**Hand-over after the visit to the rental firm**

They rent cleaning machines to warehouses, supermarkets and halls. They want a ride-on floor scrubber-dryer that a driver can use normally, and that can also repeat a taught route with nobody aboard. Renters are short of night staff. Their machines hit racking and dock edges every week and are hosed down between hires.

- Volume: 300 a year. Works cost: at most EUR 15,000.
- Scrubbed width: at least 640 mm. On one side it must scrub to within 60 mm of a wall.
- The floor must be dry behind it, in turns too.
- Brush load adjustable up to 75 kg.
- 99 L of clean water, and room for all of it when dirty.
- Driver: 100 kg. Top speed: about 1.9 m/s. Ramps: 12% with driver and full tank.
- Two hours of scrubbing per charge, recharged from an ordinary mains socket.
- It must turn round in a 2,100 mm aisle and pass a 950 mm door opening.
- For their vans: at most 2,000 mm long, 1,600 mm high and 550 kg dry with batteries.
- Renters' staff must change brushes and squeegee blades without tools.
- Indoors, 5 to 40 °C, detergent, spray water to IPX3. EN 60335-2-72 and IEC 63327 apply; a single fault must not defeat the emergency stop.

Given interfaces, from their depot stock:

- 24 V system of 6 V battery blocks, BCI group 902, 178 x 295 x 365 mm, 44 kg each
- disc brushes of 355 mm with three lugs
- suction hose of 38 mm bore
- mains lead with an IEC C13 connector

Our shop and its regular suppliers cover sheet metal, welding, machining, castings, plastics mouldings of all sizes, rubber, springs, coating, plating, electronics and final assembly.

# The design

**Loads first**

With 450 kg dry, 99 kg of water and a 100 kg driver, the machine weighs 649 kg. A 12% ramp takes 649 x 9.81 x 0.119 = 758 N, plus about 95 N of rolling drag. I estimate 2.6 kN on the front wheel.

**1. Turning in the aisle: one steered, driven front wheel**

The wheel steers 90° each way, 900 mm ahead of the rear axle, so the machine turns about the middle of that axle. The nose sweeps about 1,285 mm and the squeegee's end 535 mm: 1,820 mm in all. A 60° lock, as on a car-type axle, moves the pivot 520 mm sideways and needs about 2,430 mm. That loses.

A bought 24 V, 780 W wheel drive with a spring brake gives 46 Nm, and 150 Nm at peak. The ramp needs 853 x 0.125 = 107 Nm, so it is peak duty.

The wheel hangs on an S355 spindle in a 30207 taper bearing and a 6206. A sideways push of 150 / 0.125 = 1,200 N at the floor bends its 35 mm section to 1,200 x 305 / 4,209 = 87 MPa. A knock three times as hard gives 261 MPa, under the yield of 335 MPa; fatigue at the sharp shoulder below the taper bearing is still to be worked out.

**2. One steering path for driver and computer**

A back-drivable 12 Nm gearmotor sits on the lower steering shaft, and a 12:48 chain multiplies it to 41 Nm after losses. Turning the tyre at a standstill takes about 0.6 x 2,600 x 0.02 = 31 Nm. By hand, with the same losses and the 40° universal joint, that is 7 to 12 Nm at the wheel, plus the motor's drag, so a driver can steer with the motor off. An eccentric acetal shoe takes up chain wear.

**3. Scrubbing past the body: two staggered discs**

One 355 mm disc is too narrow. Two side by side at a 354 mm pitch would touch, so one stands 126 mm ahead, which leaves 21 mm between rims. The path is 709 mm. The pair is set 50 mm to the right, and a fender roller leads that side. The brush edge runs 44 mm from the wall.

**4. Brush load through a spring**

A screw actuator pressing straight on the deck would change the load at every hollow. This one presses through a coil spring of 26.3 N/mm. Beyond the deck's own 45 kg, a load of 75 kg takes 294 N, or 11.2 mm of spring. New brushes leave 28 mm for that, so the load holds until they are worn by 16 mm. A spring of 13.6 N/mm would fall short after about 6 mm. Four 180 mm links keep the deck level, and a box-tube post in an acetal slider takes side knocks off them.

Each brush hangs on a two-axis gimbal with 3° of tilt, so it lies flat. The motors turn at 180 rpm and give 17.3 Nm, 40 Nm at peak. At 75 kg and a friction of 0.3, a brush needs 368 x 0.3 x 0.138 = 15.2 Nm. Geared to 260 rpm, the same motors would give 12 Nm, which holds only about 59 kg. At full stroke new brushes would bear 120 kg and need 24 Nm each, so the control reads motor current and eases the spring.

**5. Drying in turns: a trailing squeegee**

A blade fixed to the frame would be dragged sideways. This one trails on a yoke that swings 12° each way. It is 829 mm wide, and overlaps the brushes by 40 mm on the right and 80 mm on the left. It sits in open slots under two hand screws, so it pulls off when it snags.

**6. Water around the batteries**

The four blocks stand two by two on the frame, under the seat and the front of the dirty-water tank. The clean-water tank straddles them, and the dirty-water tank stands behind the driver with its rim at 1,234 mm. This keeps within the van's height.

Both are rotomoulded in HDPE with 8 mm walls. Injection moulds of this size would not pay back at 300 a year, and welded steel would add mass and seams. Upright channels stiffen the battery bay. Three cones prop the dirty-water tank under vacuum.

**7. A frame for hard use**

Two 50 x 40 x 3 rails in S235 carry everything. With 600 kg at mid-wheelbase, they see 1,324 Nm / 11,670 mm³ = 113 MPa, against a yield of 235 MPa; bumps and weld fatigue must still be added to that sum. Laser-cut plates weld to them with no tooling beyond a jig, which serves the cost aim. A 5 mm rolled guard, a bumper and a bristle strip shield the front wheel ahead and at the sides.

The 4 mm seat plate spans the 410 mm battery bay and carries the driver. Along the arm rest it reaches 21 mm past the bay's rounded edge, onto the tank's flat top. A plate 28 mm narrower there would end over the rounding, and bear on that side only at the front hinge. The arm rest is 77 mm wide to make room for it.

**8. Stopping with nobody aboard**

Two wired channels each pass both stop buttons and a relay contact of the safety controller, and each holds one of two contactors in series. Either cuts all drives, and the wheel brake falls in. The three stop plugs each have their own pin count, so that the leads are not swapped. Mains on the inlet disables driving.

**Bought parts**

Wheel drive, gearmotors, actuators, turbine, seat, pedal, lidars, cameras, navigation computer, charger, bearings, hoses, latches and castors.

**Cables and hoses**

- The loom runs between the rails, through two clamps that hold it off the steering chain, and up the mast.
- The traction cable hangs in a 400 mm loop; full lock needs 340 mm.
- Seat and lid leads have their own loops.
- Water runs to the brushes by gravity.

**Making**

- Tanks, lid, column and head: rotomoulded HDPE. Their M5 to M8 inserts sit in blind spin-welded bosses, so the walls stay tight.
- Front cover, door, battery box: thermoformed and trimmed.
- Bezel, camera pods, lid grip, arm rest: small ABS injection mouldings, with draft and even walls.
- Frame, mast, deck, most brackets: S235, laser-cut, bent or sawn, welded, powder-coated. Bearing and thread surfaces are masked.
- Guide tubes: bored after welding, because the heat would spoil the bush seats.
- Spindle, steering hub, shafts, clevis and link pins: turned and zinc-plated.
- Squeegee body: stainless 304. Blades: die-cut rubber.
- Cut edges on bumper, panels and squeegee: deburred and rounded to 0.5 mm, before any coating. Hands meet them at every blade change and wash, so the drawings call for it.
- Rollers, pulley, shoe, slider, gimbal rings: acetal.

**Assembly**

1. Weld and coat the frame; fit grommets and clamps.
2. Bolt in the steering hub. Raise the drive from below; add the top bearing and nut.
3. Build deck and squeegee on benches, slide them under and pin them.
4. Lower the clean-water tank; fit electrics and batteries.
5. Add the dirty-water tank, then the rear wheels.
6. Lower the mast with its shafts; fit pinion, chain and shoe, then column, head and sensors.
7. Add lid, hoses, floor, panel and seat, then brushes and skirts.

For service, the seat tips up on a prop over the batteries, and the skirts come off by knobs.

**Check against the brief**

| Target | Verdict |
|---|---|
| Width 640 mm | Met: 709 mm. The discs overlap by only 1 mm; a streak is to be tested for, and left turns open a gap. The pitch must shrink, into the 21 mm between rims |
| Wall 60 mm | Met: 44 mm |
| Dry floor | Missed in tight turns: at full lock the right brush reaches 707 mm from the turning point and the blade only 514 mm, and in a left turn of 1 m radius 1,494 mm against 1,467 mm. Water and brushes must stop before such turns; straight runs and wide turns are to be tested |
| Brush load 75 kg | To be tested: the motors give 12 x 260 / 180 = 17.3 Nm where 75 kg needs 15.2 Nm. That is enough up to a friction of 0.3 x 17.3 / 15.2 = 0.34, so the brushes' friction on wet floors is still to be measured. The spring gives the load until the brushes are worn by 16 mm. The price is that the discs scrub more slowly than at 260 rpm, and that each millimetre of hollow changes the load by 2.7 kg, against 1.4 kg with a spring of 13.6 N/mm |
| 99 L, clean and dirty | Estimated 114 L and 124 L; to be tested |
| Driver 100 kg | To be tested: the seat plate bears on the tank on both sides of the bay |
| 1.9 m/s | Met: 15.2 rad/s x 0.125 m |
| 12% ramp | Peak torque suffices for short ramps; motor heat and wet grip to be tested, grip being worst with the water in the rear tank. It takes a friction of over 853 / 2,600 = 0.33; failing that, a softer tread or ballast |
| Two hours | 310 Ah x 0.7 / 94 A = 2.3 h; to be tested |
| Mains socket | Met: about 4 A through a 10 A inlet, but a full charge takes over 12 h at 25 A |
| Aisle 2,100 mm | Met: about 1,820 mm |
| Door 950 mm | Met: 838 mm, and about 870 mm with the squeegee swung out |
| Length, height | Met: about 1,765 mm over the drain hose; 1,401 mm |
| 550 kg | Met on the 450 kg estimate |
| Tool-free changes | Met: brushes twist off; latch and thumb screws free the blades |
| Emergency stop with a single fault, 5 to 40 °C, IPX3, both standards, knocks | To be tested. Both stop channels share their cables: these must be split, or a short between them detected. Hosing down exceeds IPX3 and needs its own test |
| EUR 15,000 | Not costed, so not shown until the parts list is priced; served by rotomoulding, laser-cut steel, bought drives and shared pins and washers |

Weak spots still open, with what each needs:

- The tank's flanks may bulge by an estimated 16 mm when full: stiffening ribs.
- The right brush turns the way that loosens its hub bolt, which relies on threadlocker: a left-hand thread.
- The squeegee latch's M3 screws hold in only 1.5 mm of steel: a thicker pad there.
- The actuators' board drivers suit single strokes of 75 / 16 = 4.7 s, not continuous running: a limit on repeats in the control.
- With the squeegee fully raised and pushed left, a hand screw can touch the drain hose: a new path for the hose.
- Brushes worn by more than 16 mm get less than 75 kg, and only 53 kg at 25 mm, where the stroke ends. Whoever wants the full load must change them with 31 mm of bristle left. The renters are yet to be asked if that will do; if not, the actuator needs 9 mm more stroke.

design.py (build123d, millimetres) builds the pieces and their assembly, and ends with product, the parts list, where each made piece names the folder of its shop programs. Part 1 of 7:

FILE: design.py
import math
from functools import cache

from build123d import *

# Origin: on the floor under the middle of the rear axle. The nose points to -y, the driver's left is +x.

X, Y, Z = Vector(1, 0, 0), Vector(0, 1, 0), Vector(0, 0, 1)
CUT, KEEP, ASIDE = Mode.SUBTRACT, Mode.INTERSECT, Mode.PRIVATE
SIDES = (1, -1)  # left, right


# ---------------------------------------------------------------- sketches and features
def sin(a):
    return math.sin(math.radians(a))


def cos(a):
    return math.cos(math.radians(a))


def tan(a):
    return math.tan(math.radians(a))


def plan(z=0):
    """Sketch plane for (x, y), facing up."""
    return Plane((0, 0, z), X, Z)


def side(x=0):
    """Sketch plane for (y, z), facing +x."""
    return Plane((x, 0, 0), Y, X)


def front(y=0):
    """Sketch plane for (x, z), facing the nose."""
    return Plane((0, y, 0), X, -Y)


def spot(plane, u, v, h=0):
    return plane.from_local_coords((u, v, h))


def rect(u0, u1, v0, v1, r=0):
    return [(u0, v0, r), (u1, v0, r), (u1, v1, r), (u0, v1, r)]


def mirrored(half):
    """A whole outline from its half at u >= 0."""
    return [*half, *[(-p[0], *p[1:]) for p in reversed(half) if p[0]]]


def flipped(corners, s):
    return [(s * p[0], *p[1:]) for p in corners]


def outline(plane, corners, grow=0):
    """A sketch through corners (u, v, radius), offset outward by grow."""
    pts = [Vector(p[0], p[1]) for p in corners]
    hand = math.copysign(1, sum(a.cross(b).Z for a, b in zip(pts, pts[1:] + pts[:1])))
    runs = []
    for k, p in enumerate(pts):
        a, b = (p - pts[k - 1]).normalized(), (pts[(k + 1) % len(pts)] - p).normalized()
        turn, out = math.atan2(a.cross(b).Z, a.dot(b)), (a + b).cross(Z).normalized() * hand
        convex = math.copysign(1, turn * hand)
        r = max((corners[k][2] if len(corners[k]) > 2 else 0) + grow * convex, 0)
        p, leg = p + out * (grow / math.cos(turn / 2)), r * abs(math.tan(turn / 2))
        runs.append([p - a * leg, p - out * (convex * r * (1 / math.cos(turn / 2) - 1)), p + b * leg] if leg > 1e-6 else [p])
    edges = []
    for run, after in zip(runs, runs[1:] + runs[:1]):
        if len(run) == 3:
            edges.append(Edge.make_three_point_arc(*run))
        if (after[0] - run[-1]).length > 1e-6:
            edges.append(Edge.make_line(run[-1], after[0]))
    return plane * Face(Wire(edges))


def pad(plane, corners, depth, mode=Mode.ADD, grow=0, edge=0):
    """An outline extruded from its plane; edge rounds the far rim."""
    solid = Solid.extrude(outline(plane, corners, grow), plane.z_dir * depth)
    if edge > 0:
        far = max(solid.faces(), key=lambda f: f.center().dot(plane.z_dir) * depth)
        solid = solid.fillet(edge, far.edges())
    return solid if mode == ASIDE else add(solid, mode=mode)


def block(x0, x1, y0, y1, z0, z1, r=0, mode=Mode.ADD, edge=0):
    return pad(plan(z0), rect(x0, x1, y0, y1, r), z1 - z0, mode, edge=edge)


def pocket(floor, corners, r, wall=0, depth=1000):
    """A recess from its floor outward (along the plane's normal, or against it if depth < 0), with a floor radius r; grown by wall for the inside of a hollow piece."""
    way = math.copysign(1, depth)
    pad(floor.offset(depth), corners, -depth - way * wall, CUT, wall, r + wall)


def rod(at, along, d, length, mode=Mode.ADD):
    solid = Solid.make_cylinder(d / 2, length, Plane(at, z_dir=along))
    return solid if mode == ASIDE else add(solid, mode=mode)


def bore(at, along, d, length):
    rod(at, along, d, length, CUT)


def turned(profile, at=(0, 0, 0), along=Z, mode=Mode.ADD):
    """A profile of (radius, height, corner radius) revolved about its axis."""
    place = Plane(at, z_dir=along)
    solid = Solid.revolve(outline(Plane(at, place.x_dir, -place.y_dir), profile), 360, Axis(at, along))
    return solid if mode == ASIDE else add(solid, mode=mode)


def skin(sections, ruled=False, mode=Mode.ADD):
    solid = Solid.make_loft([s.outer_wire() for s in sections], ruled)
    return solid if mode == ASIDE else add(solid, mode=mode)


def edge_of(at, run, up):
    """The end of a sheet: at lies on its underside, run is the way it would go on."""
    return Plane(at, Vector(run).cross(Vector(up)), up)


def bend(root, u0, u1, angle, t, r=0):
    """Bends the sheet from u0 to u1 along root (+ is up), and gives the plane of the next leg."""
    r = r or t
    axis = Axis(spot(root, 0, 0, t + r if angle > 0 else -r), root.x_dir * math.copysign(1, angle))
    add(Solid.revolve(Face(Wire.make_polygon([spot(root, u, 0, h) for u, h in ((u0, 0), (u1, 0), (u1, t), (u0, t))])), abs(angle), axis))
    return Plane(axis.position + (root.origin - axis.position).rotate(Axis((0, 0, 0), axis.direction), abs(angle)), root.x_dir, root.z_dir.rotate(Axis((0, 0, 0), axis.direction), abs(angle)))


def flange(root, u0, u1, angle, t, length, corner=4, r=0):
    leg = bend(root, u0, u1, angle, t, r)
    pad(leg, [(u0, 0), (u1, 0), (u1, length, corner), (u0, length, corner)], t)
    return leg


def radial(centre, angle, r=0, z=0):
    """An upright plane that faces out from centre at an angle from +x; its sketch is (round, z)."""
    out = Vector(cos(angle), sin(angle))
    return Plane(Vector(*centre, z) + out * r, Z.cross(out), out)


def band(centre, r0, r1, a0, a1, z0, z1, mode=Mode.ADD):
    """Part of a ring about an upright axis."""
    out = Vector(cos(a0), sin(a0))
    section = outline(Plane((*centre, 0), out, out.cross(Z)), rect(r0, r1, z0, z1))
    add(Solid.revolve(section, abs(a1 - a0), Axis((*centre, 0), Z * math.copysign(1, a1 - a0))), mode=mode)


def route(points, r):
    """Straights through points, joined by arcs of radius r."""
    pts, edges = [Vector(p) for p in points], []
    start = pts[0]
    for a, p, b in zip(pts, pts[1:], pts[2:]):
        u, v = (p - a).normalized(), (b - p).normalized()
        leg = r * tan(u.get_angle(v) / 2)
        edges += [Edge.make_line(start, p - u * leg), Edge.make_tangent_arc(p - u * leg, u, p + v * leg)]
        start = p + v * leg
    return Wire([*edges, Edge.make_line(start, pts[-1])])


def wire(points, d, r, mode=Mode.ADD):
    path = route(points, r)
    add(Solid.sweep(Face(Wire.make_circle(d / 2, Plane(path @ 0, z_dir=path % 0))), path), mode=mode)


def strip(points, r, inner, outer, z0, z1):
    """A band along a path in plan, from inner to outer on its left."""
    path = route([(*p, 0) for p in points], r)
    left = Z.cross(path % 0)
    add(Solid.sweep(outline(Plane(path @ 0, left, left.cross(Z)), rect(inner, outer, z0, z1)), path))


def polar(r, angles, centre=(0, 0)):
    return [(centre[0] + r * cos(a), centre[1] + r * sin(a)) for a in angles]


def grid(us, vs):
    return [(u, v) for u in us for v in vs]


def both(u):
    return (u, -u)


def axial(at, along):
    """A place whose z runs along an axis."""
    return Plane(at, z_dir=along).location

# Shells
WALL, DRY_WALL, EDGE_R, TANK_R, BODY_R = 8, 6, 11, 13, 14  # rotomoulded walls of the tanks and of the dry shells; outside edge radii
FRAME_TOP, FOOTBOARD, SEAT_DECK, RIM = 373, 462, 865, 1234
BODY_HALF, BODY_NOSE, BODY_LEAN, BAY_HALF, BAY_FRONT, STEP_Z, STEP_X, WELL_D = 358, -1115, 2.4, 205, -672, 368, 280, 156
FACE_Y, FACE_LEAN = -684, 3  # the wall behind the driver's heels
STEER_Y, SHAFT_X, SHAFT_Y = -900, -49, -1075
SEAM = [(136, 270, 0), (138, 620, 900), (30, 920, 40), (-150, 920, 0)]  # where the two tanks meet, (y, z, radius)
BODY_SIDE = [*SEAM, (-162, SEAT_DECK, 4), (FACE_Y + (SEAT_DECK - FOOTBOARD) * tan(FACE_LEAN), SEAT_DECK), (FACE_Y, FOOTBOARD, 4), (-1200, FOOTBOARD), (-1200, 262), (-900, 192, 200),
             (-640, 268, 1000), (-410, 314, 600), (-138, 255, 12), (0, 367, 160)]
BODY_PLAN = mirrored([(BODY_HALF, 200), (BODY_HALF, BODY_NOSE, 282)])
BELT_LINE = [(250, 450), (-130, 452, 900), (-470, 366, 1200), (-720, 352, 600), (-1300, 352), (-1300, 1100), (250, 1100)]
SWOOSH = [(-140, 1100), (-158, 800, 300), (-290, 570, 420), (-560, 460, 500), (-800, 450), (-800, 1100)]
SWOOSH_AT = (339, 460)  # a point (x, z) of the field that it sinks
TUNNEL = mirrored([(242, 300), (242, -965, 60), (130, -1068, 30), (130, -1300)])
STEP = [(450, -672), (STEP_X, -748, 26), (STEP_X, -1003, 30), (120, -1135), (120, -1300), (450, -1300)]
CHEQUER, CHEQUER_PITCH, CHEQUER_FROM = (24, 7, 0.7), 24, (301, -775)  # chequer on both steps: length, width, height
HEEL_BOSS = [(238, 420), (296, 420), (282, 502), (246, 502)]  # at the foot of the left lobe's face, (x, z)
NICHE_X, NICHE_TOP, NICHE_SLOPE = -248, -505, 46  # the sloping corner by the driver's right knee
NICHE = Plane((NICHE_X, NICHE_TOP, SEAT_DECK), X, (0, -sin(NICHE_SLOPE), cos(NICHE_SLOPE)))
PEDAL_WELL = (-212, -930)  # way for the pedal's lead
TANK_HALF, TANK_BACK, TANK_CORNER = 352, 383, 170
TANK_PROFILE = [(-55, 170, 0), (9, 270, 20), (9, 441, 0), (0, 462, 2), (-4, 860, 5200), (-62, 1300, 0), (200, 1300, 0), (200, 170, 0)]  # out from the plan, z, radius
TANK_NECK, TANK_GAP, TANK_FRONT, SEAM_DEPTH = 200, 3, 58, 0.5
TANK_STEP = [(-400, 855), (TANK_FRONT, 855, 15), (TANK_FRONT, FRAME_TOP), (139, FRAME_TOP, 4), (139, 290), (190, 190), (-400, 190)]  # over the batteries and the frame
HOSE_X, HOSE_D = 155, 47
PINCH_D, PINCH_FOOT, PINCH_LENGTH, CLIP_WIDTH = 42, 840, 200, 20  # the drain hose's pinch cuff; the collar of its cap hangs on a clip
HOSE_BED = Plane((0, 355, 0), X, (0, -cos(2), -sin(2)))  # floor of the hose channels; its sketch is (x, z)
HOSE_CHANNELS = {s: [(HOSE_X + u, v, r) for u, v, r in mirrored([(85, 150, 0), (33, 300, 0), (33, low, 0), (48, low + 8, 10), (48, top, 10)])] for s, low, top in ((1, 975, 1145), (-1, 1048, 1175))}
BADGE = rect(-38, 200, 1020, 1124, 20)
TURBINE_WALL, TURBINE_Z, SOCKET_HALF, TURBINE_GAP, TURBINE_LENGTH = 76, 1150, 84, 4, 164
GROOVE_FLOOR, GROOVE_HALF, EXHAUST_AT = 112, 70, (44, 86)  # a groove down the recovery tank's front wall takes the exhaust hose
KISS_OFFS, KISS_R, KISS_DRAFT, KISS_GAP = [(GROOVE_FLOOR, 470), (GROOVE_FLOOR, 680), (TURBINE_WALL, 930)], 22, 4, 26  # cones from the front wall, (y, z); under vacuum the rear wall comes to bear on them
BAY_RIBS, BAY_RIB = range(-460, 21, 120), (30, 28, 776)  # upright channels in both walls of the battery bay: their y; half width, depth, top
REAR_PANEL = Plane((0, 384, 0), X, (0, -cos(1.2), -sin(1.2)))  # floor of the recess between the hose channels
LID_Z, LID_TOP, LID_INSET, LID_FRONT, POD_TOP, POD_HALF, POD_Y, POD_LEAN = RIM + 4, 1288, 49, -88, 1337, 114, (-32, 290), 30
MAST_Y, MAST_T, MAST_KNEE, MAST_LEAN, RIB_X, MAST_FOOT = -1120, 4, 1045, 6, 70, 78
MAST_TOP = Plane((0, MAST_Y, MAST_KNEE), X, (0, -cos(MAST_LEAN), sin(MAST_LEAN)))  # back of the mast's upper leaf
MAST_POCKET = rect(-121, 121, -100, 237, 16)
COLUMN_HALF, HEAD_BASE, GROOVE_X = 160, 1082, (-112, 40)
COLUMN_SIDE = [(-952, FOOTBOARD), (MAST_Y, FOOTBOARD), (MAST_Y, 770, 1000), (-1022, HEAD_BASE), (-876, HEAD_BASE), (-966, 840, 800)]
COLUMN_GROOVE = [(-1010, 300), (-1300, 300), (-1300, 1200), (-880, 1200), (-1016, 840, 800)]
HEAD_AXIS, DASH_AZIMUTH, DASH_SINK, WING_END, POD_SINK = 250, 11.8, 5, (340, -975, 1190), 6
HEAD_SECTION = [(-862, 1162), (-1082, 1316), (-1178, 1160, 20), (-1035, HEAD_BASE, 60), (-895, HEAD_BASE, 40)]
FACE = Plane((0, FACE_Y - FOOTBOARD * tan(FACE_LEAN), 0), X, (0, -cos(FACE_LEAN), sin(FACE_LEAN)))
TANK_SIDE = [(-275, 214), (420, 214), (420, RIM), (-96, RIM)]
TANK_FACE = Plane((0, *TANK_SIDE[3]), X, (0, TANK_SIDE[0][1] - RIM, TANK_SIDE[3][0] - TANK_SIDE[0][0]))  # sketch: x, and up from the rim
TANK_MOUTH, FLOAT_AT, FILLER_AT, OUTLET_AT, INLET_Z = rect(-190, 190, 100, 262, 50), (0, 156, 1100), (264, -224), (170, 220), 1125  # the outlet lies outside the sweep of the raised squeegee
DRAIN_SEAT = Plane((257, -1016, 256), z_dir=(0.7, -0.7, -0.15))
VALVE_AT, BALANCE_PORTS = (242, -850, 240), [(s * 242, -925, 232) for s in SIDES]  # a hose joins the lowest points of the tank's two lobes
VENT_PORTS = [(s * BAY_HALF, -250, 830) for s in SIDES]  # a second hose joins their tops, so that the right lobe's air leaves by the filler
LEVEL_PORTS = [((-242, -800, 290), X), ((-50, TURBINE_WALL, 1005), -Y)]  # float switches: solution low; recovery tank full, over 50 below the level at which the ball shuts
TIE_T, TIE_ROD, BAR_T = 3, 390, 12
HORN_AT, HORN_END, EXHAUST_D, DUCT_D, DUCT_LAP = (50, 44), 100, 44, (108, 104), 15  # the turbine's outlet: across, and along its axis; the duct that laps its motor
TANK_LEAN = math.degrees(math.atan2(TANK_SIDE[3][0] - TANK_SIDE[0][0], RIM - TANK_SIDE[0][1]))
DUCT_LENGTH = TURBINE_WALL - TURBINE_LENGTH + DUCT_LAP - TANK_SIDE[3][0] + (RIM - TURBINE_Z) * tan(TANK_LEAN)
VALVE_FOOT, TURBINE_LEAD = (VALVE_AT[1] - 34, VALVE_AT[2]), (64, -250)
POD_REAR = Plane((0, POD_Y[1] - 24 * tan(POD_LEAN), LID_TOP + 24), -X, (0, cos(POD_LEAN), sin(POD_LEAN)))
LID_REAR = Plane((0, TANK_BACK - 0.5 - LID_INSET, LID_Z), -X, (0, cos(8), sin(8)))
LID_HINGE, LID_OPENS, LID_HINGE_X, LID_NOTCH = (-70, 1274), 75, 157, -50
STRAP_SINK, STRAP_REACH = 5, 70  # a leg of each hinge strap lies in a recess under the lid
LID_TONGUE = [(-114, 1266), (-114, 1296), (-70, 1308), (20, 1308), (20, 1266)]
BEACON_Y, REAR_STOP_Y, LID_LAMP, LID_LEAD = 82, 165, (183, 244), (58, -46)
LAMP_BOSS_D, LAMP_BOSS_TOP = 46, LID_TOP + 9
LID_LEADS = list(zip(grid(both(5), both(5)), (5, 4, 4, 4)))  # their places in the cable seal, and their diameters

# White cover and bezel
COVER_T, COVER_Z, COVER_HALF, COVER_DRAFT, COVER_BACK = 4, (205, 1146), 166, 2, -1026
COVER_ROWS = [(180, -1282), (330, -1281), (480, -1273), (680, -1256), (840, -1230), (1000, -1195), (1170, -1153)]  # z, y of the crown
COVER_TRIM = [(MAST_Y - 2, 150), (MAST_Y - 2, 770, 1002), (COVER_BACK, 1076), (-1150, 1139, 7), (-1150, 1200), (-900, 1200), (-900, 150)]
COVER_SCREWS = [(-1150, 262), (-1143, 599), (-1081, 999)]
COVER_WINDOW, COVER_PANEL = rect(-68, 68, 1010, 1170, 8), (104, 292, 88, 2)  # sunk panel: half width, middle, height, depth
BOSS = Plane((0, -1243, 865), X, (0, -cos(12.6), sin(12.6)))  # the flat that carries the bezel
DRAFT, BEZEL_CHIN = 1.5, mirrored([(98, -146, 20), (132, 250)])
BEZEL_T, BEZEL_ROWS = 3, [(896, 102, 94, -1244), (1196, 116, 92, -1203), (1280, 113, 90, -1136)]  # z, half width at the back and at the face, y of the face
BROW = Plane((0, -1168, 1240), X, (0, BEZEL_ROWS[1][0] - BEZEL_ROWS[2][0], BEZEL_ROWS[2][3] - BEZEL_ROWS[1][3]))  # the slope under the upper lidar
BEZEL_RIM = (BEZEL_ROWS[-1][0] - MAST_TOP.offset(MAST_T).origin.Z) / cos(MAST_LEAN)  # up the mast's leaf
LIDAR_SINK, CAMERA_Y, CAMERA_Z, DEPTH_CAMERA_Z, BEZEL_SCREW = 20, -1184, 1145, 1073, (72, 128)
POD_PLATE, POD_BULGE = [(-43, 74, 13), (113, -41, 12), (92, -76, 10), (-52, -76, 14), (-124, -35, 12)], [(-42, 46, 24), (82, -42, 18), (66, -70, 18), (-50, -70, 20), (-102, -34, 16)]
POD_RECESS, POD_WINDOW = [(-44, 81, 18), (122, -41, 18), (90, -140), (-130, -140), (-130, -34, 18)], [(-10, -26, 4), (-56, -50, 4), (-64, -34, 4), (-18, -10, 4)]
POD_SCREWS, POD_EYE, POD_HEIGHT, POD_T, POD_WINDOW_DEPTH = [(-42, 58), (96, -44), (84, -67), (-109, -32)], (42, -40), 20, 3, 9
SHAFT_LEAN, WHEEL_AT, WHEEL_D = 40, Vector(SHAFT_X, -798, 1284), 322
SHAFT = Vector(0, -sin(SHAFT_LEAN), -cos(SHAFT_LEAN))  # down the upper steering shaft
KNUCKLE = (WHEEL_AT.Y - SHAFT_Y) / sin(SHAFT_LEAN)  # from the wheel's rim to the universal joint
KNUCKLE_AT = WHEEL_AT + SHAFT * KNUCKLE
SHAFT_D, SHAFT_FOOT, TUBE_SPAN, TUBE_D, SHELVES, FLANGE_HOLES, SET_SCREW_Z = 20, 268, (118, 362), 38, (640, 850), 35.5, 25
GUSSET_SEAM = (283, 343)  # the welds along the column tube end short of its lower bearing seat

# Frame
RAIL, RAIL_X, RAIL_Y, RAIL_Z, CROSS_Y = (50, 40, 3, 5), 165, (-985, 130), 345, (-565, -215)  # width, height, wall, corner
RAIL_TOP, RAIL_IN, RAIL_OUT = RAIL_Z + RAIL[1] / 2, RAIL_X - RAIL[0] / 2, RAIL_X + RAIL[0] / 2
PLATE_T, TRAY_T, LUG_T, LUG_GAP, LUG_REACH = 8, 5, 6, 14, 28
TIGHT, PUSH_IN = 0.01, 0.03  # interference on the radius: of a bearing's seat, and of a bush or spring pin
LOOM_HOLE, SENSOR_HOLE, BODY_REAR = (-14, -1044), (0, STEER_Y + 68), [(224, 90), (-224, 90)]
LOOM_D, LOOM_X, LOOM_CLAMPS = 20, -75, (-770, -956)  # two clamps under the steering plate keep the mast's loom off the chain
LOOM_LEADS = [(-7, -3), (-2, -6), (5, -3.5), (-5.5, 2), (-0.5, 0), (6.5, 2.5), (-4, 6.5), (0, 5), (4, 6.5)]  # their places in a clamp
HUB_D, HUB_BODY, HUB_PILOT, HUB_Z, HUB_TOP, HUB_FLANGE, HUB_CIRCLE, NIPPLE_Z = 120, 88, 80, 294, 420, 12, 51, 332
SEAL, CONE_Z, TAPER = (45, 75, 8), 305, (35, 72, 18.25, 17, 15)  # shaft seal; bearing 30207: bore, outside, height, cone, cup
SPINDLE_THREAD, SPINDLE_TOP, RELIEF = (30, 1.5), HUB_TOP + 11.5, (27.6, HUB_TOP - 4, HUB_TOP - 1)  # for the nut that sets the bearings; the thread's relief: diameter, from, to
DISC_Z, DISC_T, DRIVE_CIRCLE, FOOT_SHELF, SENSOR_Z = 274, 6, 62, 310, HUB_TOP + 17
FLANGE_T, FLANGE_R, SPIGOT_D, STEER_LOCK, STOP_HALF, TOP_RACE = 10, 76, 40, 90, 25, 16
FLANGE_TOP, FOOT_FLANGE_Z, CHEEK_X, CHAIN_GUARD_Z = DISC_Z + DISC_T + FLANGE_T, 235, 118, 260
CHAIN_PITCH, DISC_TEETH, PINION_TEETH, TOOTH_TIP = 12.7, 48, 12, 3  # ANSI No. 40
SHOE_D, SHOE_THROW, SHOE_T, SHOE_Z, SHOE_POST_D, CHAIN_SLACK = 60, 18, 12, DISC_Z - 3, 25, 0.5  # an eccentric shoe, turned against the chain's left run, takes up 2% of wear
CHAIN_LINE = Vector(SHAFT_X, SHAFT_Y - STEER_Y)
CHAIN_BACKS = [CHAIN_PITCH / 2 / sin(180 / teeth) + TOOTH_TIP + 3 for teeth in (DISC_TEETH, PINION_TEETH)]
SHOE_WAY = CHAIN_LINE.normalized().rotate(Axis.Z, math.degrees(math.acos((CHAIN_BACKS[0] - CHAIN_BACKS[1]) / CHAIN_LINE.length)))
SHOE_AT = Vector(0, STEER_Y) + CHAIN_LINE / 2 + SHOE_WAY * (sum(CHAIN_BACKS) / 2 + CHAIN_SLACK + SHOE_D / 2 - SHOE_THROW)
PINION_PIN_Z = 292
DRIVER_HOLES = [(SHAFT_X, z) for z in (PINION_PIN_Z, FOOT_SHELF + SET_SCREW_Z)]  # a punch and a key reach the pinion's pin and the set screw from the front
AXLE_D, AXLE_HALF, WHEEL_R, WHEEL_X, WHEEL_W, BEARING_X, DRIVE_R = 35, 302.5, 152.5, 232, 88, (242, 288), 125
GUARD_Y, GUARD_R, GUARD_T, GUARD_Z, GUARD_END, GUARD_TAIL = -790, 325, 5, (36, 132), 199, 50
BUMPER_HALF, BUMPER_Y, BUMPER_Z, LOW_LIDAR_Y = 150, -1268, (58, 143), -1212
STAY_D, STAY_R, STAY_Y = 18, 36, -965
STAY_OUT = math.sqrt((GUARD_R - GUARD_T - STAY_D / 2) ** 2 - (STAY_Y - GUARD_Y) ** 2)
STAY_PATH = [(172, 0, RAIL_Z - RAIL[1] / 2), (172, 0, 252), (STAY_OUT, 0, 146), (STAY_OUT, 0, 80)]
FENDER_AT, FENDER_Z, FENDER_WEB = (-409, -826), (55, 160), -900
SKID_D, SKID_R = 12, 30
SKID_PATH = [(x, y, FENDER_Z[0] - GUARD_T - SKID_D / 2) for x, y in ((-335, -893), (-436, -893), (-436, -785), (-380, -785))]
WHEEL_GUARD = [(333, -84), (333, -147), (305, -175), (RAIL_OUT + PLATE_T, -175), (RAIL_OUT + PLATE_T, -112)]  # its outside in plan

# Scrub deck
DECK_Z, DECK_T, DECK_FRONT, BRUSH_D = 150, 4, -700, 355
BRUSHES = {1: (127, -352), -1: (-227, -478)}
SKIRTS = {1: (335, -711, -362, 60), -1: (-435, -749, -400, 74)}  # outside x, front y, where the curve starts, its angle
SKIRT_R, KNOBS = 200, {1: [(260, -527), (260, -275)], -1: [(-357, -613), (-357, -361)]}
SPOUT_OUT = 78
WATER_HOLES = [(x, y + s * SPOUT_OUT) for s, (x, y) in BRUSHES.items()]
# The water runs by its weight: both hoses leave the valve at one level, and with the deck down neither rises over it. The right one crosses the deck behind the towers, (y, z)
VALVE_OUTLETS, HOSE_CROSSING = [Vector(VALVE_AT) + Vector(x - 22, 62) for x in both(8)], (-530, 250)
LINK, LINK_DROOP, LINK_X, LINK_ROOT_Y, LINK_Z = 180, 3.2, 124, -745, (195, 265)
HOSE_EYE, HOSE_EYE_D = (LINK_ROOT_Y + 3, BALANCE_PORTS[0][2]), 24  # the link hangers carry the balance hose, clear of the steered drive
LINK_END_Y, LINK_DROP = LINK_ROOT_Y + LINK * cos(LINK_DROOP), LINK * sin(LINK_DROOP)
PIN_D, PIN_HEAD, CLEVIS_GRIP, CLIP_GROOVE = 12, 18, 40.8, (9, 1.15)
# A post on the frame guides the deck sideways and takes its knocks. The links float 3 each way on their pins, which takes up the three weldments' tolerances
LINK_PIN, LINK_BUSH_D, LINK_FLOAT, LINK_GAP = (16, 24, 3), 18, 3, RAIL_IN - 2 * LUG_T - LINK_X  # pin: journal, head and its height; gap: from a link to its plate
LINK_GRIP = LINK_FLOAT + LUG_T + LINK_GAP
POST_FOOT, SLIDER_T, WASHER_T, SLIDER_SCREWS = 100, 10, 1.6, grid(both(43), (CROSS_Y[0] - 20, CROSS_Y[0] + 24))
SLIDER_WINDOW = rect(-RAIL[0] / 2 - 0.7, RAIL[0] / 2 + 0.7, CROSS_Y[0] - RAIL[1] / 2 - 5, CROSS_Y[0] + RAIL[1] / 2 + 11, 3)  # the deck moves 7 forward on its arc
CLEVIS_HOLE = PIN_D + 0.2  # the two cheeks of a clevis are welded on singly
RAM_LENGTH, DECK_RAM_LENGTH, RAM_D, DECK_STROKE, LIFT_STROKE = 245, 215, 52, (-35, 40), (-18, 32)  # new brushes meet the floor at 15; the rest of the stroke loads the deck spring and follows their wear
DECK_RAM = (sum(x for x, _ in BRUSHES.values()) / 2, -640)  # midway between the brushes, so that both bear alike
SPRING_D, SPRING_WIRE, SPRING_COILS, SPRING_FREE, SPRING_FITTED, DECK_FLOAT = 52, 6, 5, 85, 82, 35  # 26.3 N/mm: with the deck's 45 kg, the brushes bear with 75 kg until they are worn by 16; new ones would bear with 120 kg at full stroke
GUIDE_D, GUIDE_LENGTH, BUSH_D, BUSH_FLANGE, JOURNAL_D = 38, 55.5, 28, 1.5, 24.9  # guide of the deck's plunger, and hub of the squeegee's roll pin
PLUNGER_Z, PLUNGER_HEAD = DECK_Z + SPRING_FITTED, (55, 6)
GUIDE_Z = PLUNGER_Z - DECK_FLOAT - BUSH_FLANGE - GUIDE_LENGTH
PLUNGER_LENGTH, RAM_FOOT = PLUNGER_Z - GUIDE_Z + BUSH_FLANGE, PLUNGER_Z + PLUNGER_HEAD[1] + LUG_REACH
LINK_TUBE_AT, DECK_RIB_X, BLADE_STEP = 28, (54, -160), 10
GEARBOX, GEARBOX_HOLES, BRUSH_HUB_Z, BRUSH_TOP, LUG_CIRCLE, BRISTLE_Z = 130, 50, (94, 136), 90, 62, 15
# A gimbal lets each brush lie flat on the floor: a ring rocks on two pins of the hub, and a cup on two pins in the ring. The ring's edges are the stops
GIMBAL_TILT, GIMBAL_Z, RING_HALF, BRUSH_HUB_D, CUP_D, CUP_RIM, GIMBAL_PIN, GIMBAL_PIN_FROM = 3, 102, 8, 40, (88, 72), 114, (8, 20), (11, 24)
RING_R = [round((d / 2 + way * RING_HALF * sin(GIMBAL_TILT)) / cos(GIMBAL_TILT), 2) for d, way in ((BRUSH_HUB_D, 1), (CUP_D[1], -1))]
RING_DRAINS = polar(29, range(45, 360, 90))  # the water falls through them into the brush
SKIRT_Z = BRISTLE_Z - 2  # the floor bends the skirts' blades over
SPOUT_D, SPOUT_WALL, SPOUT_R, SPOUT_PATH = 8, 1.5, 20, [(SPOUT_OUT, 0, 172), (SPOUT_OUT, 0, 126), (32, 0, 122)]  # about the brush's axis

# Squeegee, as it stands on the floor; it hangs tilted by SWEEP_TILT
SWEEP_X, SWEEP_Y, SWEEP_R, SWEEP_SPAN, SWEEP_TOP, SWEEP_MOUTH = -30, -243, 650, 39.6, 70, 624.5
POST_Y, POST_Z, YOKE_Z, SWING, ARM_HINGE, SWEEP_TILT = 72, (158.4, 243), (160, 241), 12, (-40, 104), 4  # the hinge lies far ahead, so that the tool stays nearly level as it rises
SWEEP = Pos(0, *ARM_HINGE) * Rot(X=SWEEP_TILT) * Pos(0, -ARM_HINGE[0], -ARM_HINGE[1])
WEB_Y, TILT_BOLT, TILT_KNOB, TILT_SLOT = 300, (SWEEP_X - 60, 102), (SWEEP_X + 60, 102), 5  # the carrier is set up or down on the arm plate, which tilts the blades; knob and bolt clamp it
ROLL, ROLL_HEAD, ROLL_PIN_LENGTH, ROLL_FINGER = 3, (35, 8), GUIDE_LENGTH + 2 * BUSH_FLANGE + 0.5, (26, 38)  # the tool rocks freely about the arm; the finger's edges above that axis
STRAP_Z, TAB_ANGLES, HOOK_ANGLE, HOOK_STEM, TAB_T, STRAP_GAP, LATCH_FOOT = 43, (-21, -7, 7, 21), 37.5, 4, 4, 0.5, 5
ARM_END, CASTER_AT, ROLLER_ANGLE, HAND_SCREW_ANGLE, LATCH_ANGLE, PLUG_ANGLE = WEB_Y - GUIDE_LENGTH - BUSH_FLANGE - ROLL_HEAD[1], (125, 215), 36.2, 13, 27, 39
LIFT_X, LIFT_Z, LIFT_EYE, PULLEY_Y, BLADES_TOUCH, CASTERS_DOWN = 8, 337, (215, 129.5), 195, 15, 18  # the last 14 of the lift's stroke slacken the cable, for turns and hollows
ROPE_D, PULLEY_FLOOR, PULLEY_RIM = 2.5, 22, LUG_REACH - 1  # the lift cable is 7x19 stainless rope; the pulley's rims run close under the rear plate, and keep it in when slack
CABLE_TUNNEL = rect(-55, 55, 0, PULLEY_Y + 44, 20)  # under the recovery tank
LIFT_RAM_Y = CROSS_Y[1] + RAIL[0] / 2 + LUG_REACH

# Driver's place
SEAT_X, SEAT_PLATE_T, SEAT_TIPS, REEL_T = -32, 4, 75.4, 5
SEAT_HINGE = (-671, SEAT_DECK + SEAT_PLATE_T)
SEAT_GRIPS = [(-180, -622), (SEAT_X, -510)]  # for the seat switch's lead
PROP_PIVOT, PROP_REST, PROP_SWING, PROP_HALF, PROP_T, SHOULDER = (-500, 835), 160, 132, 12.5, 2.5, (7, 3)  # the shoulder is that of DIN 923 M5x3
SEAT_ROWS = [(-671, 886, 0, 178, 40, 0), (-664, 878, 0, 205, 68, 2), (-640, 873, 0, 222, 92, 8), (-580, 871, 0, 230, 106, 20), (-480, 871, 0, 231, 114, 34), (-385, 871, 3, 229, 119, 42), (-292, 873, 25, 225, 130, 50),
             (-244, 915, 41, 221, 120, 52), (-216, 990, 61, 215, 106, 48), (-188, 1075, 73, 206, 104, 44), (-166, 1150, 73, 194, 92, 32), (-148, 1208, 73, 176, 72, 18), (-142, 1240, 73, 152, 52, 6),
             (-149, 1259, 73, 112, 26, 0)]  # back's y, z, lean of the section, half width, depth, dish
CUSHION_SEAM = [(30, -574, 60), (125, -612, 40), (162, -580, 30), (162, -385, 50), (0, -346, 400)]  # x from the middle, y, radius
BACKREST_SEAM = [(0, 1222, 500), (140, 1200, 50), (144, 1050, 90), (70, 1002, 70)]  # x from the middle, z, radius
PEDAL_X, PEDAL_PIVOT, PEDAL_LEAN, PEDAL_TRAVEL = -216, (-915, 518), 20, 12
REEL_OUT, REEL_Y, REEL_Z = 262, -153, 1098
ARM_REST = [(245, -660, 24), (322, -660, 24), (322, -387, 36), (245, -387, 36)]  # leaves the seat plate room to bear on the tank's flat top
FLOOR, FLOOR_SCREWS = rect(-150, 212, -948, -700, 10), [(-128, -722), (190, -722)]
SERVICE_PORT = rect(60, 108, 814, 834, 3)
PANEL_T, ELECTRICS_Y, BREAKERS = 2, -580, (-117, -72, -27)
DOOR_PEGS, NOTCH_R = [(-190, 476), (-60, 476)], SHOULDER[0] / 2 + 0.2
DOOR_NOTCHES = [corner for u, v in DOOR_PEGS for corner in ((u - NOTCH_R, 468, 1), (u - NOTCH_R, v + NOTCH_R, NOTCH_R), (u + NOTCH_R, v + NOTCH_R, NOTCH_R), (u + NOTCH_R, 468, 1))]
DOOR_PLATE = [(-281, 468, 8), *DOOR_NOTCHES, (-19, 468, 8), (-19, 742, 14), (-212, 742, 14), (-212, 692, 6), (-281, 692, 8)]
DOOR_BULGE, DOOR_T, DOOR_LATCH = rect(-269, -48, 489, 678, 24), 2.5, (-148, 712)
BOX_Y, BOX_SIZE, BOX_T, BATTERY = -260, (382, 614, 150), 4, (178, 295, 365)  # BCI group 902
BATTERY_TOP, TERMINALS, TRACTION_CLAMP = RAIL_TOP + TRAY_T + BOX_T + BATTERY[2] - 25, [(55, 118), (-55, -118)], (-112, -860)
VENT_COVER, BOOT_SNOUT, LEAD_D = (25, 90), 26, 10  # half sizes of the ridge on each block; the boots on its posts
JUMPERS, MINUS_POST = [((2, 0), (1, 1)), ((1, 0), (3, 0)), ((3, 1), (4, 0))], (2, 1)  # (block, post)
BOARD_AT, BOARD_SIZE, BOARD_T, BOARD_HOLES = (-108, 774), (176, 128), 2.4, [(u, v) for u in (-83, 83) for v in (-59, 59)]
OUTPUTS = ("MAIN", "BRUSH", "VACUUM", "VALVE", "PUMP", "HORN", "BEACON", "LEFT", "RIGHT")
CONNECTORS = {"supply": (68, 54), "switched": (80, -22), "DECK": (68, -55), "LIFT": (52, -55),  # screw terminals; all others are keyed plugs
              **{name: (-68 + 11 * k, -57) for k, name in enumerate(("coil A", "coil B", "BRUSH", "VACUUM", "VALVE", "PUMP", "HORN", "BEACON"))}, "front lamps": (21, -57), "rear lamps": (34, -57),
              **{name: (-81, v) for name, v in (("dash stop", 7), ("rear stop", -12), ("safety", -30))},
              **{name: (u, 57) for name, u in (("mast bus", -68), ("bay bus", -54), ("pedal", -39), ("seat", -24), ("start", -14), ("low", -4), ("full", 6), ("mirror", 16), ("key feed", 52))}}


# ---------------------------------------------------------------- rotomoulded shells
# Each form(w) is the shell's shape, w inside its skin. The skin and the room are both grown from one core, so the wall is even and every edge is round.
def grown(core, by):
    return core.solid().offset_3d([], by, kind=Kind.ARC)


@cache
def shell_skin(form, r=EDGE_R):
    return grown(form(r), r)


def hollow(form, wall, r=EDGE_R, cores=lambda w: [], room=None):
    add(shell_skin(form, r))
    add([*cores(0), (room or grown(form(r), r - wall)).cut(*cores(wall))], mode=CUT)


def flank(s, x, z, lean):
    """A side wall's plane through x at height z, leaning in; its sketch is (y, z)."""
    return Plane((s * (x + z * tan(lean)), 0, 0), Y, (cos(lean), 0, s * sin(lean)))


@cache
def solution_tank_form(w, tighter=0):
    """tighter: taken off the small hollow radii, for the room."""
    with BuildPart() as p:
        pad(plan(150), BODY_PLAN, 800, grow=-w)
        pad(side(-400), [(*corner[:2], 4 - tighter) if corner[2:] == (4,) else corner for corner in BODY_SIDE], 800, KEEP, -w)
        for s in SIDES:
            pocket(flank(s, 348, 450, BODY_LEAN), BELT_LINE, 8, w, s * 100)
            pocket(flank(s, *SWOOSH_AT, BODY_LEAN), SWOOSH, 8, w, s * 100)
            pocket(plan(STEP_Z), flipped(STEP, s), 9, w, 130)
            for y in BAY_RIBS:
                pocket(side(s * (BAY_HALF + BAY_RIB[1])), rect(y - BAY_RIB[0], y + BAY_RIB[0], 200, BAY_RIB[2], 20), 12, w, -s * 100)
        pocket(plan(FRAME_TOP), TUNNEL, 5 - tighter, w, -300)
        pad(plan(100), rect(-BAY_HALF, BAY_HALF, BAY_FRONT, 300, 15), 900, CUT, w)
        pocket(NICHE, rect(-200, 0, -270, 100), 3.5 - tighter, w, 200)
        pad(plan(300), rect(SHAFT_X - 55, SHAFT_X + 55, -1200, SHAFT_Y + 45, 20), 200, CUT, w)  # way for the steering shaft
        pocket(DRAIN_SEAT, rect(-28, 28, -28, 28, 27), 9, w, 100)
        bore((0, STEER_Y, 300), Z, WELL_D + 2 * w, 200)  # well over the spindle
        bore((*PEDAL_WELL, 300), Z, 16 + 2 * w, 200)
        body, boss = p.part, pad(front(FACE_Y - 20 + w), HEEL_BOSS, -50, ASIDE, -w)
        add(boss)
        fillet([e for e in p.edges() if boss.distance_to(e @ 0.5) < 0.01 and body.distance_to(e @ 0.5) < 0.01], 3.5 - tighter + w)
    return p.part


def tank_plan(inset, nose, nose_r=0):
    """The recovery tank's plan, so far inside its widest upper section."""
    return mirrored([(TANK_HALF - inset, nose, nose_r), (TANK_HALF - inset, TANK_BACK - 42 - 0.88 * inset, TANK_CORNER - inset), (0, TANK_BACK + 7 - inset, 800 - inset)])

@cache
def recovery_tank_form(w):
    with BuildPart() as p:
        pad(side(-400), TANK_SIDE, 800, grow=-w)
        rim = outline(plan(), tank_plan(0, -400)).outer_wire()
        flanks = outline(front(-400), [(TANK_HALF + out, z, r) for out, z, r in TANK_PROFILE], w)
        add(Solid.sweep(flanks, Wire([e for e in rim.edges() if e.center().Y > -399])), mode=CUT)
        for s in SIDES:
            pad(Plane((s * 303, -96, RIM), (s * 0.7, 0.71, 0), (s * 0.7, -0.69, 0.19)).offset(-20 - w), rect(-400, 400, -500, 500), 200, CUT)
        pad(side(-400), TANK_STEP, 800, CUT, w)
        for s in SIDES:
            pocket(side(s * TANK_NECK), [*[(y + TANK_GAP, z + TANK_GAP, r) for y, z, r in SEAM[1:3]], (-400, SEAM[2][1] + TANK_GAP), (-400, 100), (SEAM[0][0] + TANK_GAP, 100)], 6, w, s * 300)
            pocket(HOSE_BED, flipped(HOSE_CHANNELS[s], s), 10, w, -200)
            pocket(flank(s, 315, 1070, 6.2), BADGE, 4, w, s * 100)
        pocket(REAR_PANEL, mirrored([(82, 100), (82, 430, 60), (66, 750, 33)]), 10, w, -100)
        pocket(Plane((0, 346, 1091), X, (0, -cos(14), -sin(14))), mirrored([(58, 0, 22), (76, 300)]), 5, w, -100)  # hand hold under the lid's grip
        pocket(plan(FRAME_TOP + 2), CABLE_TUNNEL, 4, w, -300)
        pocket(plan(800), rect(-SOCKET_HALF, SOCKET_HALF, -300, TURBINE_WALL, 10), 6, w, 500)  # turbine socket
        pocket(front(GROOVE_FLOOR), rect(-GROOVE_HALF, GROOVE_HALF, 300, 830, 20), 6, w, 100)
    return p.part


def kiss_offs(w=0):
    """The cones, with w of plastic on them."""
    cones = []
    for y, z in KISS_OFFS:
        rear = max(at.Y for at, _ in shell_skin(recovery_tank_form, TANK_R).find_intersection_points(Axis((0, y, z), Y)))
        depth = round(rear - KISS_GAP - y)
        mouth = KISS_R + depth * tan(KISS_DRAFT)
        cones.append(turned([(0, -5), (mouth + 13, -5), (mouth + 13, w - 0.5), (mouth + w, w - 0.5, 12 - w), (KISS_R + w, depth + w, 8 + w), (0, depth + w)], (0, y, z), Y, ASIDE))
    return cones


@cache
def lid_form(w):
    with BuildPart() as p:
        extrude(outline(plan(LID_Z + w), tank_plan(LID_INSET, LID_FRONT, 34), -w * 1.14), LID_TOP - LID_Z - 2 * w, Z, taper=8)
        extrude(outline(plan(LID_TOP - w), rect(-POD_HALF, POD_HALF, *POD_Y, 50), -w * 0.58), POD_TOP - LID_TOP, Z, taper=POD_LEAN)
        fillet([e for e in p.edges() if abs(e.center().Z - LID_TOP + w) < 0.01 and abs(e.center().X) < POD_HALF and POD_Y[0] < e.center().Y < POD_Y[1]], 4 + w)
        for x in both(LID_LAMP[0]):
            rod((x, LID_LAMP[1], LID_Z + 25), Z, LAMP_BOSS_D - 2 * w, LAMP_BOSS_TOP - w - LID_Z - 25)
        pad(side(w - 48), LID_TONGUE, 2 * (48 - w), grow=-w)
        pad(plan(LID_Z), rect(-17, 17, -200, LID_FRONT - 8, 3), 100, CUT, w)
        for x in both(LID_HINGE_X):
            pad(plan(LID_Z - 10), rect(x - 56, x + 56, -200, LID_NOTCH, 3), 100, CUT, w)
            pocket(plan(LID_Z + STRAP_SINK), rect(x - 44, x + 44, -200, LID_NOTCH + STRAP_REACH + 18, 6), 2, w, -30)
    return p.part


@cache
def column_form(w):
    with BuildPart() as p:
        pad(side(-COLUMN_HALF + w), COLUMN_SIDE, 2 * (COLUMN_HALF - w), grow=-w)
        fillet([e for e in p.edges() if abs(e.center().X) > 100 and e.center().Y > -1000 and FOOTBOARD + 30 < e.center().Z < HEAD_BASE - 20], 42 - w)
        groove = pad(side(GROOVE_X[0] - w), COLUMN_GROOVE, GROOVE_X[1] - GROOVE_X[0] + 2 * w, ASIDE, w)
        add(groove.fillet(6 + w, [e for e in groove.edges() if e.center().Y > -1050 and 400 < e.center().Z < 1190 and abs(e.tangent_at(0).X) < 0.5]), mode=CUT)  # room for the steering shafts
        pocket(Plane((0, -950, 912), X, (0, 1, -0.3)), rect(-20, 20, -20, 20, 19), 3, w, 60)
        pocket(side(COLUMN_HALF - 32), [(-800, 400), (-800, 650), (-1088, 650, 40), (-1088, 400)][::-1], 8, w, 100)  # room for the left foot
    return p.part


def dash(azimuth, up=0, h=0):
    """The plane that touches the head's top at an azimuth (+ to the left), up from its middle and h above it; the sketch's v runs up the slope."""
    (y0, z0), (y1, z1) = HEAD_SECTION[0][:2], HEAD_SECTION[1][:2]
    slope = Vector(0, y1 - y0, z1 - z0).normalized()
    flat = Plane(Vector(0, (y0 + y1) / 2, (z0 + z1) / 2) + slope * up, -X, slope.cross(X)).offset(h)
    return Plane(Pos(0, HEAD_AXIS) * Rot(Z=azimuth) * Pos(0, -HEAD_AXIS) * flat.location)


def wing_end(s, h=0):
    """The floor of the recess in a wing's end; its sketch is (y, z) about the pod's middle."""
    normal = Vector(1, s * 0.11, -s * 0.14).normalized()
    return Plane((s * WING_END[0], *WING_END[1:]), Y - normal * normal.Y, normal).offset(s * h)


@cache
def head_form(w):
    with BuildPart() as p:
        sweep_from = Pos(0, HEAD_AXIS) * Rot(Z=-25) * Pos(0, -HEAD_AXIS) * outline(side(), HEAD_SECTION, -w)
        revolve(sweep_from, Axis((0, HEAD_AXIS, 0), Z), 50)
        for s in SIDES:
            pad(wing_end(s, POD_SINK - w), rect(-400, 400, -400, 400), s * 400, CUT)
            pocket(wing_end(s), POD_RECESS, 2, w, s * 50)
            pad(front(-700), flipped([(175, HEAD_BASE - 1), (500, HEAD_BASE + 39), (500, 900), (175, 900)], s), 600, CUT, w)
            pocket(dash(s * DASH_AZIMUTH, 0, -DASH_SINK), flipped(rect(-160, 80, -106, 106, 16), s), 2, w, 60)  # open at the wing's end
        pocket(dash(0, 58, -DASH_SINK), rect(-150, 150, -46, 46, 16), 2, w, 60)
        pocket(dash(0, -110, -DASH_SINK), rect(-136, 136, -80, 80, 16), 2, w, 60)
        pocket(MAST_TOP, MAST_POCKET, 2, w, 200)  # the mast and the bezel sit in here
    return p.part


# ---------------------------------------------------------------- places of the pieces that repeat
def cover_side(s, h=0):
    """The outside of the white cover's side; its sketch is (y, z), and its normal points to +x."""
    return Plane((s * (COVER_HALF - COVER_BACK * tan(COVER_DRAFT)), 0, 0), (s * sin(COVER_DRAFT), cos(COVER_DRAFT), 0), (cos(COVER_DRAFT), -s * sin(COVER_DRAFT), 0)).offset(s * h)


def lamp_seat(s):
    (y0, z0), (y1, z1) = HEAD_SECTION[1][:2], HEAD_SECTION[2][:2]
    flat = Plane((0, y0 + 0.72 * (y1 - y0), z0 + 0.72 * (z1 - z0)), X, (0, z1 - z0, y0 - y1))
    return Pos(0, HEAD_AXIS) * Rot(Z=s * 13.4) * Pos(0, -HEAD_AXIS) * flat.location


def pod_window(s):
    """The floor of a pod's window; its sketch's u runs along the window."""
    corners = [spot(wing_end(s, POD_HEIGHT - POD_WINDOW_DEPTH), u, v) for u, v, _ in POD_WINDOW]
    return Plane(sum(corners, Vector()) / 4, corners[0] - corners[1], wing_end(s).z_dir * s)


def sweep_wall(angle, r):
    """A face of the squeegee at an angle from its middle (+ to the left)."""
    return radial((SWEEP_X, SWEEP_Y), 90 - angle, r)


def skirt_wall(s, angle, h=0):
    x, _, y, _ = SKIRTS[s]
    return radial((x - s * SKIRT_R, y), 90 - s * (90 - angle), SKIRT_R + h)


SCREEN, KEYPAD, KEY_PLATE = dash(DASH_AZIMUTH, 0, -DASH_SINK), dash(-DASH_AZIMUTH, 0, -DASH_SINK), dash(0, 58, -DASH_SINK).shift_origin(spot(dash(0, 58, -DASH_SINK), -101, 0))
PANEL, ELECTRICS, MAST_FACE = FACE.offset(PANEL_T), front(ELECTRICS_Y), front(MAST_Y - MAST_T)
STOP_ON_KEYPAD, TURBINE_FEET, TURBINE_SEAT = (36, 70), polar(79, (45, 135, 270)), Plane((0, TURBINE_WALL, TURBINE_Z), X, -Y)
SWEEP_ROLLERS, HAND_SCREWS = (polar(SWEEP_MOUTH, [90 - a, 90 + a], (SWEEP_X, SWEEP_Y)) for a in (ROLLER_ANGLE, HAND_SCREW_ANGLE))
HOSE_LINE = HOSE_BED.offset(-31)
MAST_HOLES = [(spot(MAST_TOP, 0, 150, MAST_T), -MAST_TOP.z_dir), (spot(MAST_FACE, 20, 935), Y), (spot(MAST_FACE, 10, 500), Y)]  # ways for cables
BAY_HOLES, BAY_BACK, EARTH_STUD, FRAME_STUD = [(62, 688), (5, 724)], Plane((0, ELECTRICS_Y + 2, 0), -X, Y), (186, 726), (104, -704)
# Bought boxes: (plane, width, height, depth, places)
UNITS = {"Drive controller": (ELECTRICS, 140, 100, 50, [(100, 775)]), "Contactor": (ELECTRICS, 56, 50, 45, [(168, 580), (2, 580), (86, 580)]), "Brush controller": (ELECTRICS, 56, 50, 55, [(150, 668)]),
         "Key relay": (ELECTRICS, 28, 28, 28, [(2, 660)]), "Charger": (ELECTRICS, 180, 100, 60, [(100, 466)]),
         "Dosing pump": (ELECTRICS, 36, 50, 38, [(-165, 450)]), "Detergent bottle": (ELECTRICS, 146, 170, 84, [(-118, 590)]),
         "Mains inlet": (BAY_BACK, 30, 50, 18, [(-182, 790)]), "Battery plug": (BAY_BACK, 48, 64, 21, [(-6, 796)]),
         "Navigation computer": (MAST_FACE, 130, 170, 60, [(0, 760)]), "Horn": (MAST_FACE, 50, 50, 30, [(112, 420)]),
         "Steering driver": (MAST_FACE, 96, 80, 30, [(-20, 570)]), "DC converter": (MAST_FACE, 110, 70, 35, [(0, 425)])}
FINNED = ("Charger", "Brush controller", "Navigation computer", "Steering driver", "DC converter")
STUDS, STUD = {"Contactor": (-16, 16), "Drive controller": (-48, -16, 16, 48)}, 12
# Each pin: where its head bears, and the way it points
LINK_PINS = [(Vector(s * LINK_X, LINK_ROOT_Y, z), X * s) for s in SIDES for z in LINK_Z] + [(Vector(s * (LINK_X + LUG_T), LINK_END_Y, z - LINK_DROP), -X * s) for s in SIDES for z in LINK_Z]
CLEVISES = [(*DECK_RAM, RAM_FOOT + DECK_RAM_LENGTH), (*DECK_RAM, RAM_FOOT), (LIFT_X, LIFT_RAM_Y, LIFT_Z), (LIFT_X, PULLEY_Y, LIFT_Z), (SWEEP_X, *ARM_HINGE)]
CLEVIS_PINS = [(Vector(at) + X * (LUG_GAP + LUG_T), -X) for at in CLEVISES]
CHEEKS = (LUG_GAP, -LUG_GAP - LUG_T)
LINKS = [Pos(x, LINK_ROOT_Y, z) * Rot(X=-LINK_DROOP) for x in (LINK_X, -LINK_X - LUG_T) for z in LINK_Z]
UPPER_SHAFT = Plane(WHEEL_AT, X, SHAFT).location
GUIDES = [Pos(*DECK_RAM, GUIDE_Z), SWEEP * axial((SWEEP_X, WEB_Y - GUIDE_LENGTH, ARM_HINGE[1]), Y)]
PLACES = {
    "Rail": [Pos(x, 0, RAIL_Z) for x in both(RAIL_X)],
    "Cross tube": [Pos(0, y, RAIL_Z) for y in CROSS_Y],
    "Axle plate": [Pos(RAIL_OUT, 0, 0), Pos(-RAIL_OUT - PLATE_T, 0, 0)],
    "Link hanger": [Pos(RAIL_IN - LUG_T, 0, 0), Pos(-RAIL_IN, 0, 0)],
    "Actuator hanger": [Pos(DECK_RAM[0] + x, 0, 0) for x in CHEEKS],
    "Lug": [*[Pos(DECK_RAM[0] + x, DECK_RAM[1], RAM_FOOT - LUG_REACH) for x in CHEEKS], *[Pos(LIFT_X + x, LIFT_RAM_Y - LUG_REACH, LIFT_Z) * Rot(X=-90) for x in CHEEKS],
            *[Pos(LIFT_X + x, PULLEY_Y, LIFT_Z + LUG_REACH) * Rot(X=180) for x in CHEEKS]],
    "Guard stay": [Pos(0, STAY_Y) * Rot(Z=a) for a in (0, 180)],
    "Rear wheel": [axial((s * WHEEL_X, 0, WHEEL_R), X * s) for s in SIDES],
    "Bearing 6205 outer": [axial((s * x, 0, WHEEL_R), X * s) for s in SIDES for x in BEARING_X],
    "Bearing 6206 outer": [Pos(0, STEER_Y, HUB_TOP - TOP_RACE)],
    "Spindle nut": [Pos(0, STEER_Y, HUB_TOP)],
    "Grease nipple": [axial((HUB_BODY / 2, STEER_Y, NIPPLE_Z), X)],
    "Shoe post": [Pos(SHOE_AT) * Pos(Z=SHOE_Z + SHOE_T)],
    "Chain shoe": [Plane(SHOE_AT + Z * SHOE_Z, SHOE_WAY, Z).location],
    "Bearing spacer": [axial((s * (BEARING_X[0] + 15), 0, WHEEL_R), X * s) for s in SIDES],
    "End washer": [*[axial((s * (BEARING_X[1] + 15), 0, WHEEL_R), X * s) for s in SIDES], axial((SWEEP_X, POST_Y, POST_Z[0]), -Z), axial((*DECK_RAM, PLUNGER_Z - PLUNGER_LENGTH), -Z),
                   GUIDES[1] * Pos(Z=ROLL_PIN_LENGTH - BUSH_FLANGE), axial((SHOE_AT.X, SHOE_AT.Y, SHOE_Z), -Z), Pos(0, BOX_Y, BATTERY_TOP + BAR_T)],
    "Bearing 6804 outer": [UPPER_SHAFT * Pos(Z=t) for t in (TUBE_SPAN[0], TUBE_SPAN[1] - 7)],
    "Flange bearing": [Pos(SHAFT_X, SHAFT_Y, z) for z in (FOOT_SHELF, SHELVES[1])],
    "Set screw": [axial((SHAFT_X, SHAFT_Y - 15, z + SET_SCREW_Z), -Y) for z in (FOOT_SHELF, SHELVES[1])],
    "Magnet": [Pos(0, STEER_Y, SPINDLE_TOP)],
    "Tube gusset": [Pos(SHAFT_X + x, 0, 0) for x in (TUBE_D / 2, -TUBE_D / 2 - LUG_T)],
    "Mast rib": [Pos(x, 0, 0) for x in (RIB_X, -RIB_X - LUG_T)],
    "Nose cheek": [Pos(x, 0, 0) for x in (CHEEK_X - LUG_T, -CHEEK_X)],
    "Mast shelf": [Pos(SHAFT_X, SHAFT_Y, z) for z in SHELVES],
    "Cross pin": [axial((SHAFT_X, SHAFT_Y - 18, PINION_PIN_Z), Y)] + [axial((SHAFT_X - 18, SHAFT_Y, z), X) for z in (SHELVES[0] + 70, KNUCKLE_AT.Z - 47)]
    + [axial(WHEEL_AT + SHAFT * t - X * 18, X) for t in (KNUCKLE - 47, 84)],
    "Deck tower": [Pos(LINK_X - LINK_GAP - LUG_T, 0, 0), Pos(LINK_GAP - LINK_X, 0, 0)],
    "Deck post": [Pos(0, CROSS_Y[0], 0)],
    "Link": LINKS,
    "Link tube": [Pos(0, LINK_ROOT_Y, z) * Rot(X=-LINK_DROOP) * Pos(Y=LINK_TUBE_AT) for z in LINK_Z],
    "Deck rib": [Pos(x, 0, 0) for x in DECK_RIB_X],
    "Guide tube": GUIDES,
    "Deck plunger": [axial((*DECK_RAM, PLUNGER_Z), -Z)],
    "Deck spring": [Pos(*DECK_RAM, DECK_Z)],
    "Washer M6": [Pos(*at, DECK_Z + SLIDER_T) for at in SLIDER_SCREWS],
    "Roll pin": [GUIDES[1] * Pos(Z=-BUSH_FLANGE)],
    "Blade tab": [SWEEP * sweep_wall(a, SWEEP_R - 4).location * Pos(Y=STRAP_Z) for a in TAB_ANGLES],
    "Blade hook": [SWEEP * sweep_wall(s * HOOK_ANGLE, SWEEP_R - 4).location * Pos(Y=STRAP_Z) * Rot(Z=90 + 90 * s) for s in SIDES],
    "Link bush": [axial(at + way * LUG_T, -way) for at, way in LINK_PINS],
    "Link pin": [axial(at - way * LINK_FLOAT, way) for at, way in LINK_PINS],
    "Clevis pin": [axial(*pin) for pin in CLEVIS_PINS],
    "E clip": [axial(at + way * CLEVIS_GRIP, way) for at, way in CLEVIS_PINS],
    "Deck actuator": [Pos(*CLEVISES[0]) * Rot(X=180)],
    "Lift actuator": [Pos(*CLEVISES[2]) * Rot(X=-90)],
    "Brush motor": [Pos(*BRUSHES[s], 0) * Rot(Z=90 + 90 * s) for s in SIDES],
    "Yoke lug": [Pos(SWEEP_X + x, 0, 0) for x in CHEEKS],
    "Yoke bush": [axial((SWEEP_X, POST_Y, YOKE_Z[1]), -Z), axial((SWEEP_X, POST_Y, YOKE_Z[0]), Z), *[at * end for at in GUIDES for end in (Location(), Pos(Z=GUIDE_LENGTH) * Rot(X=180))]],
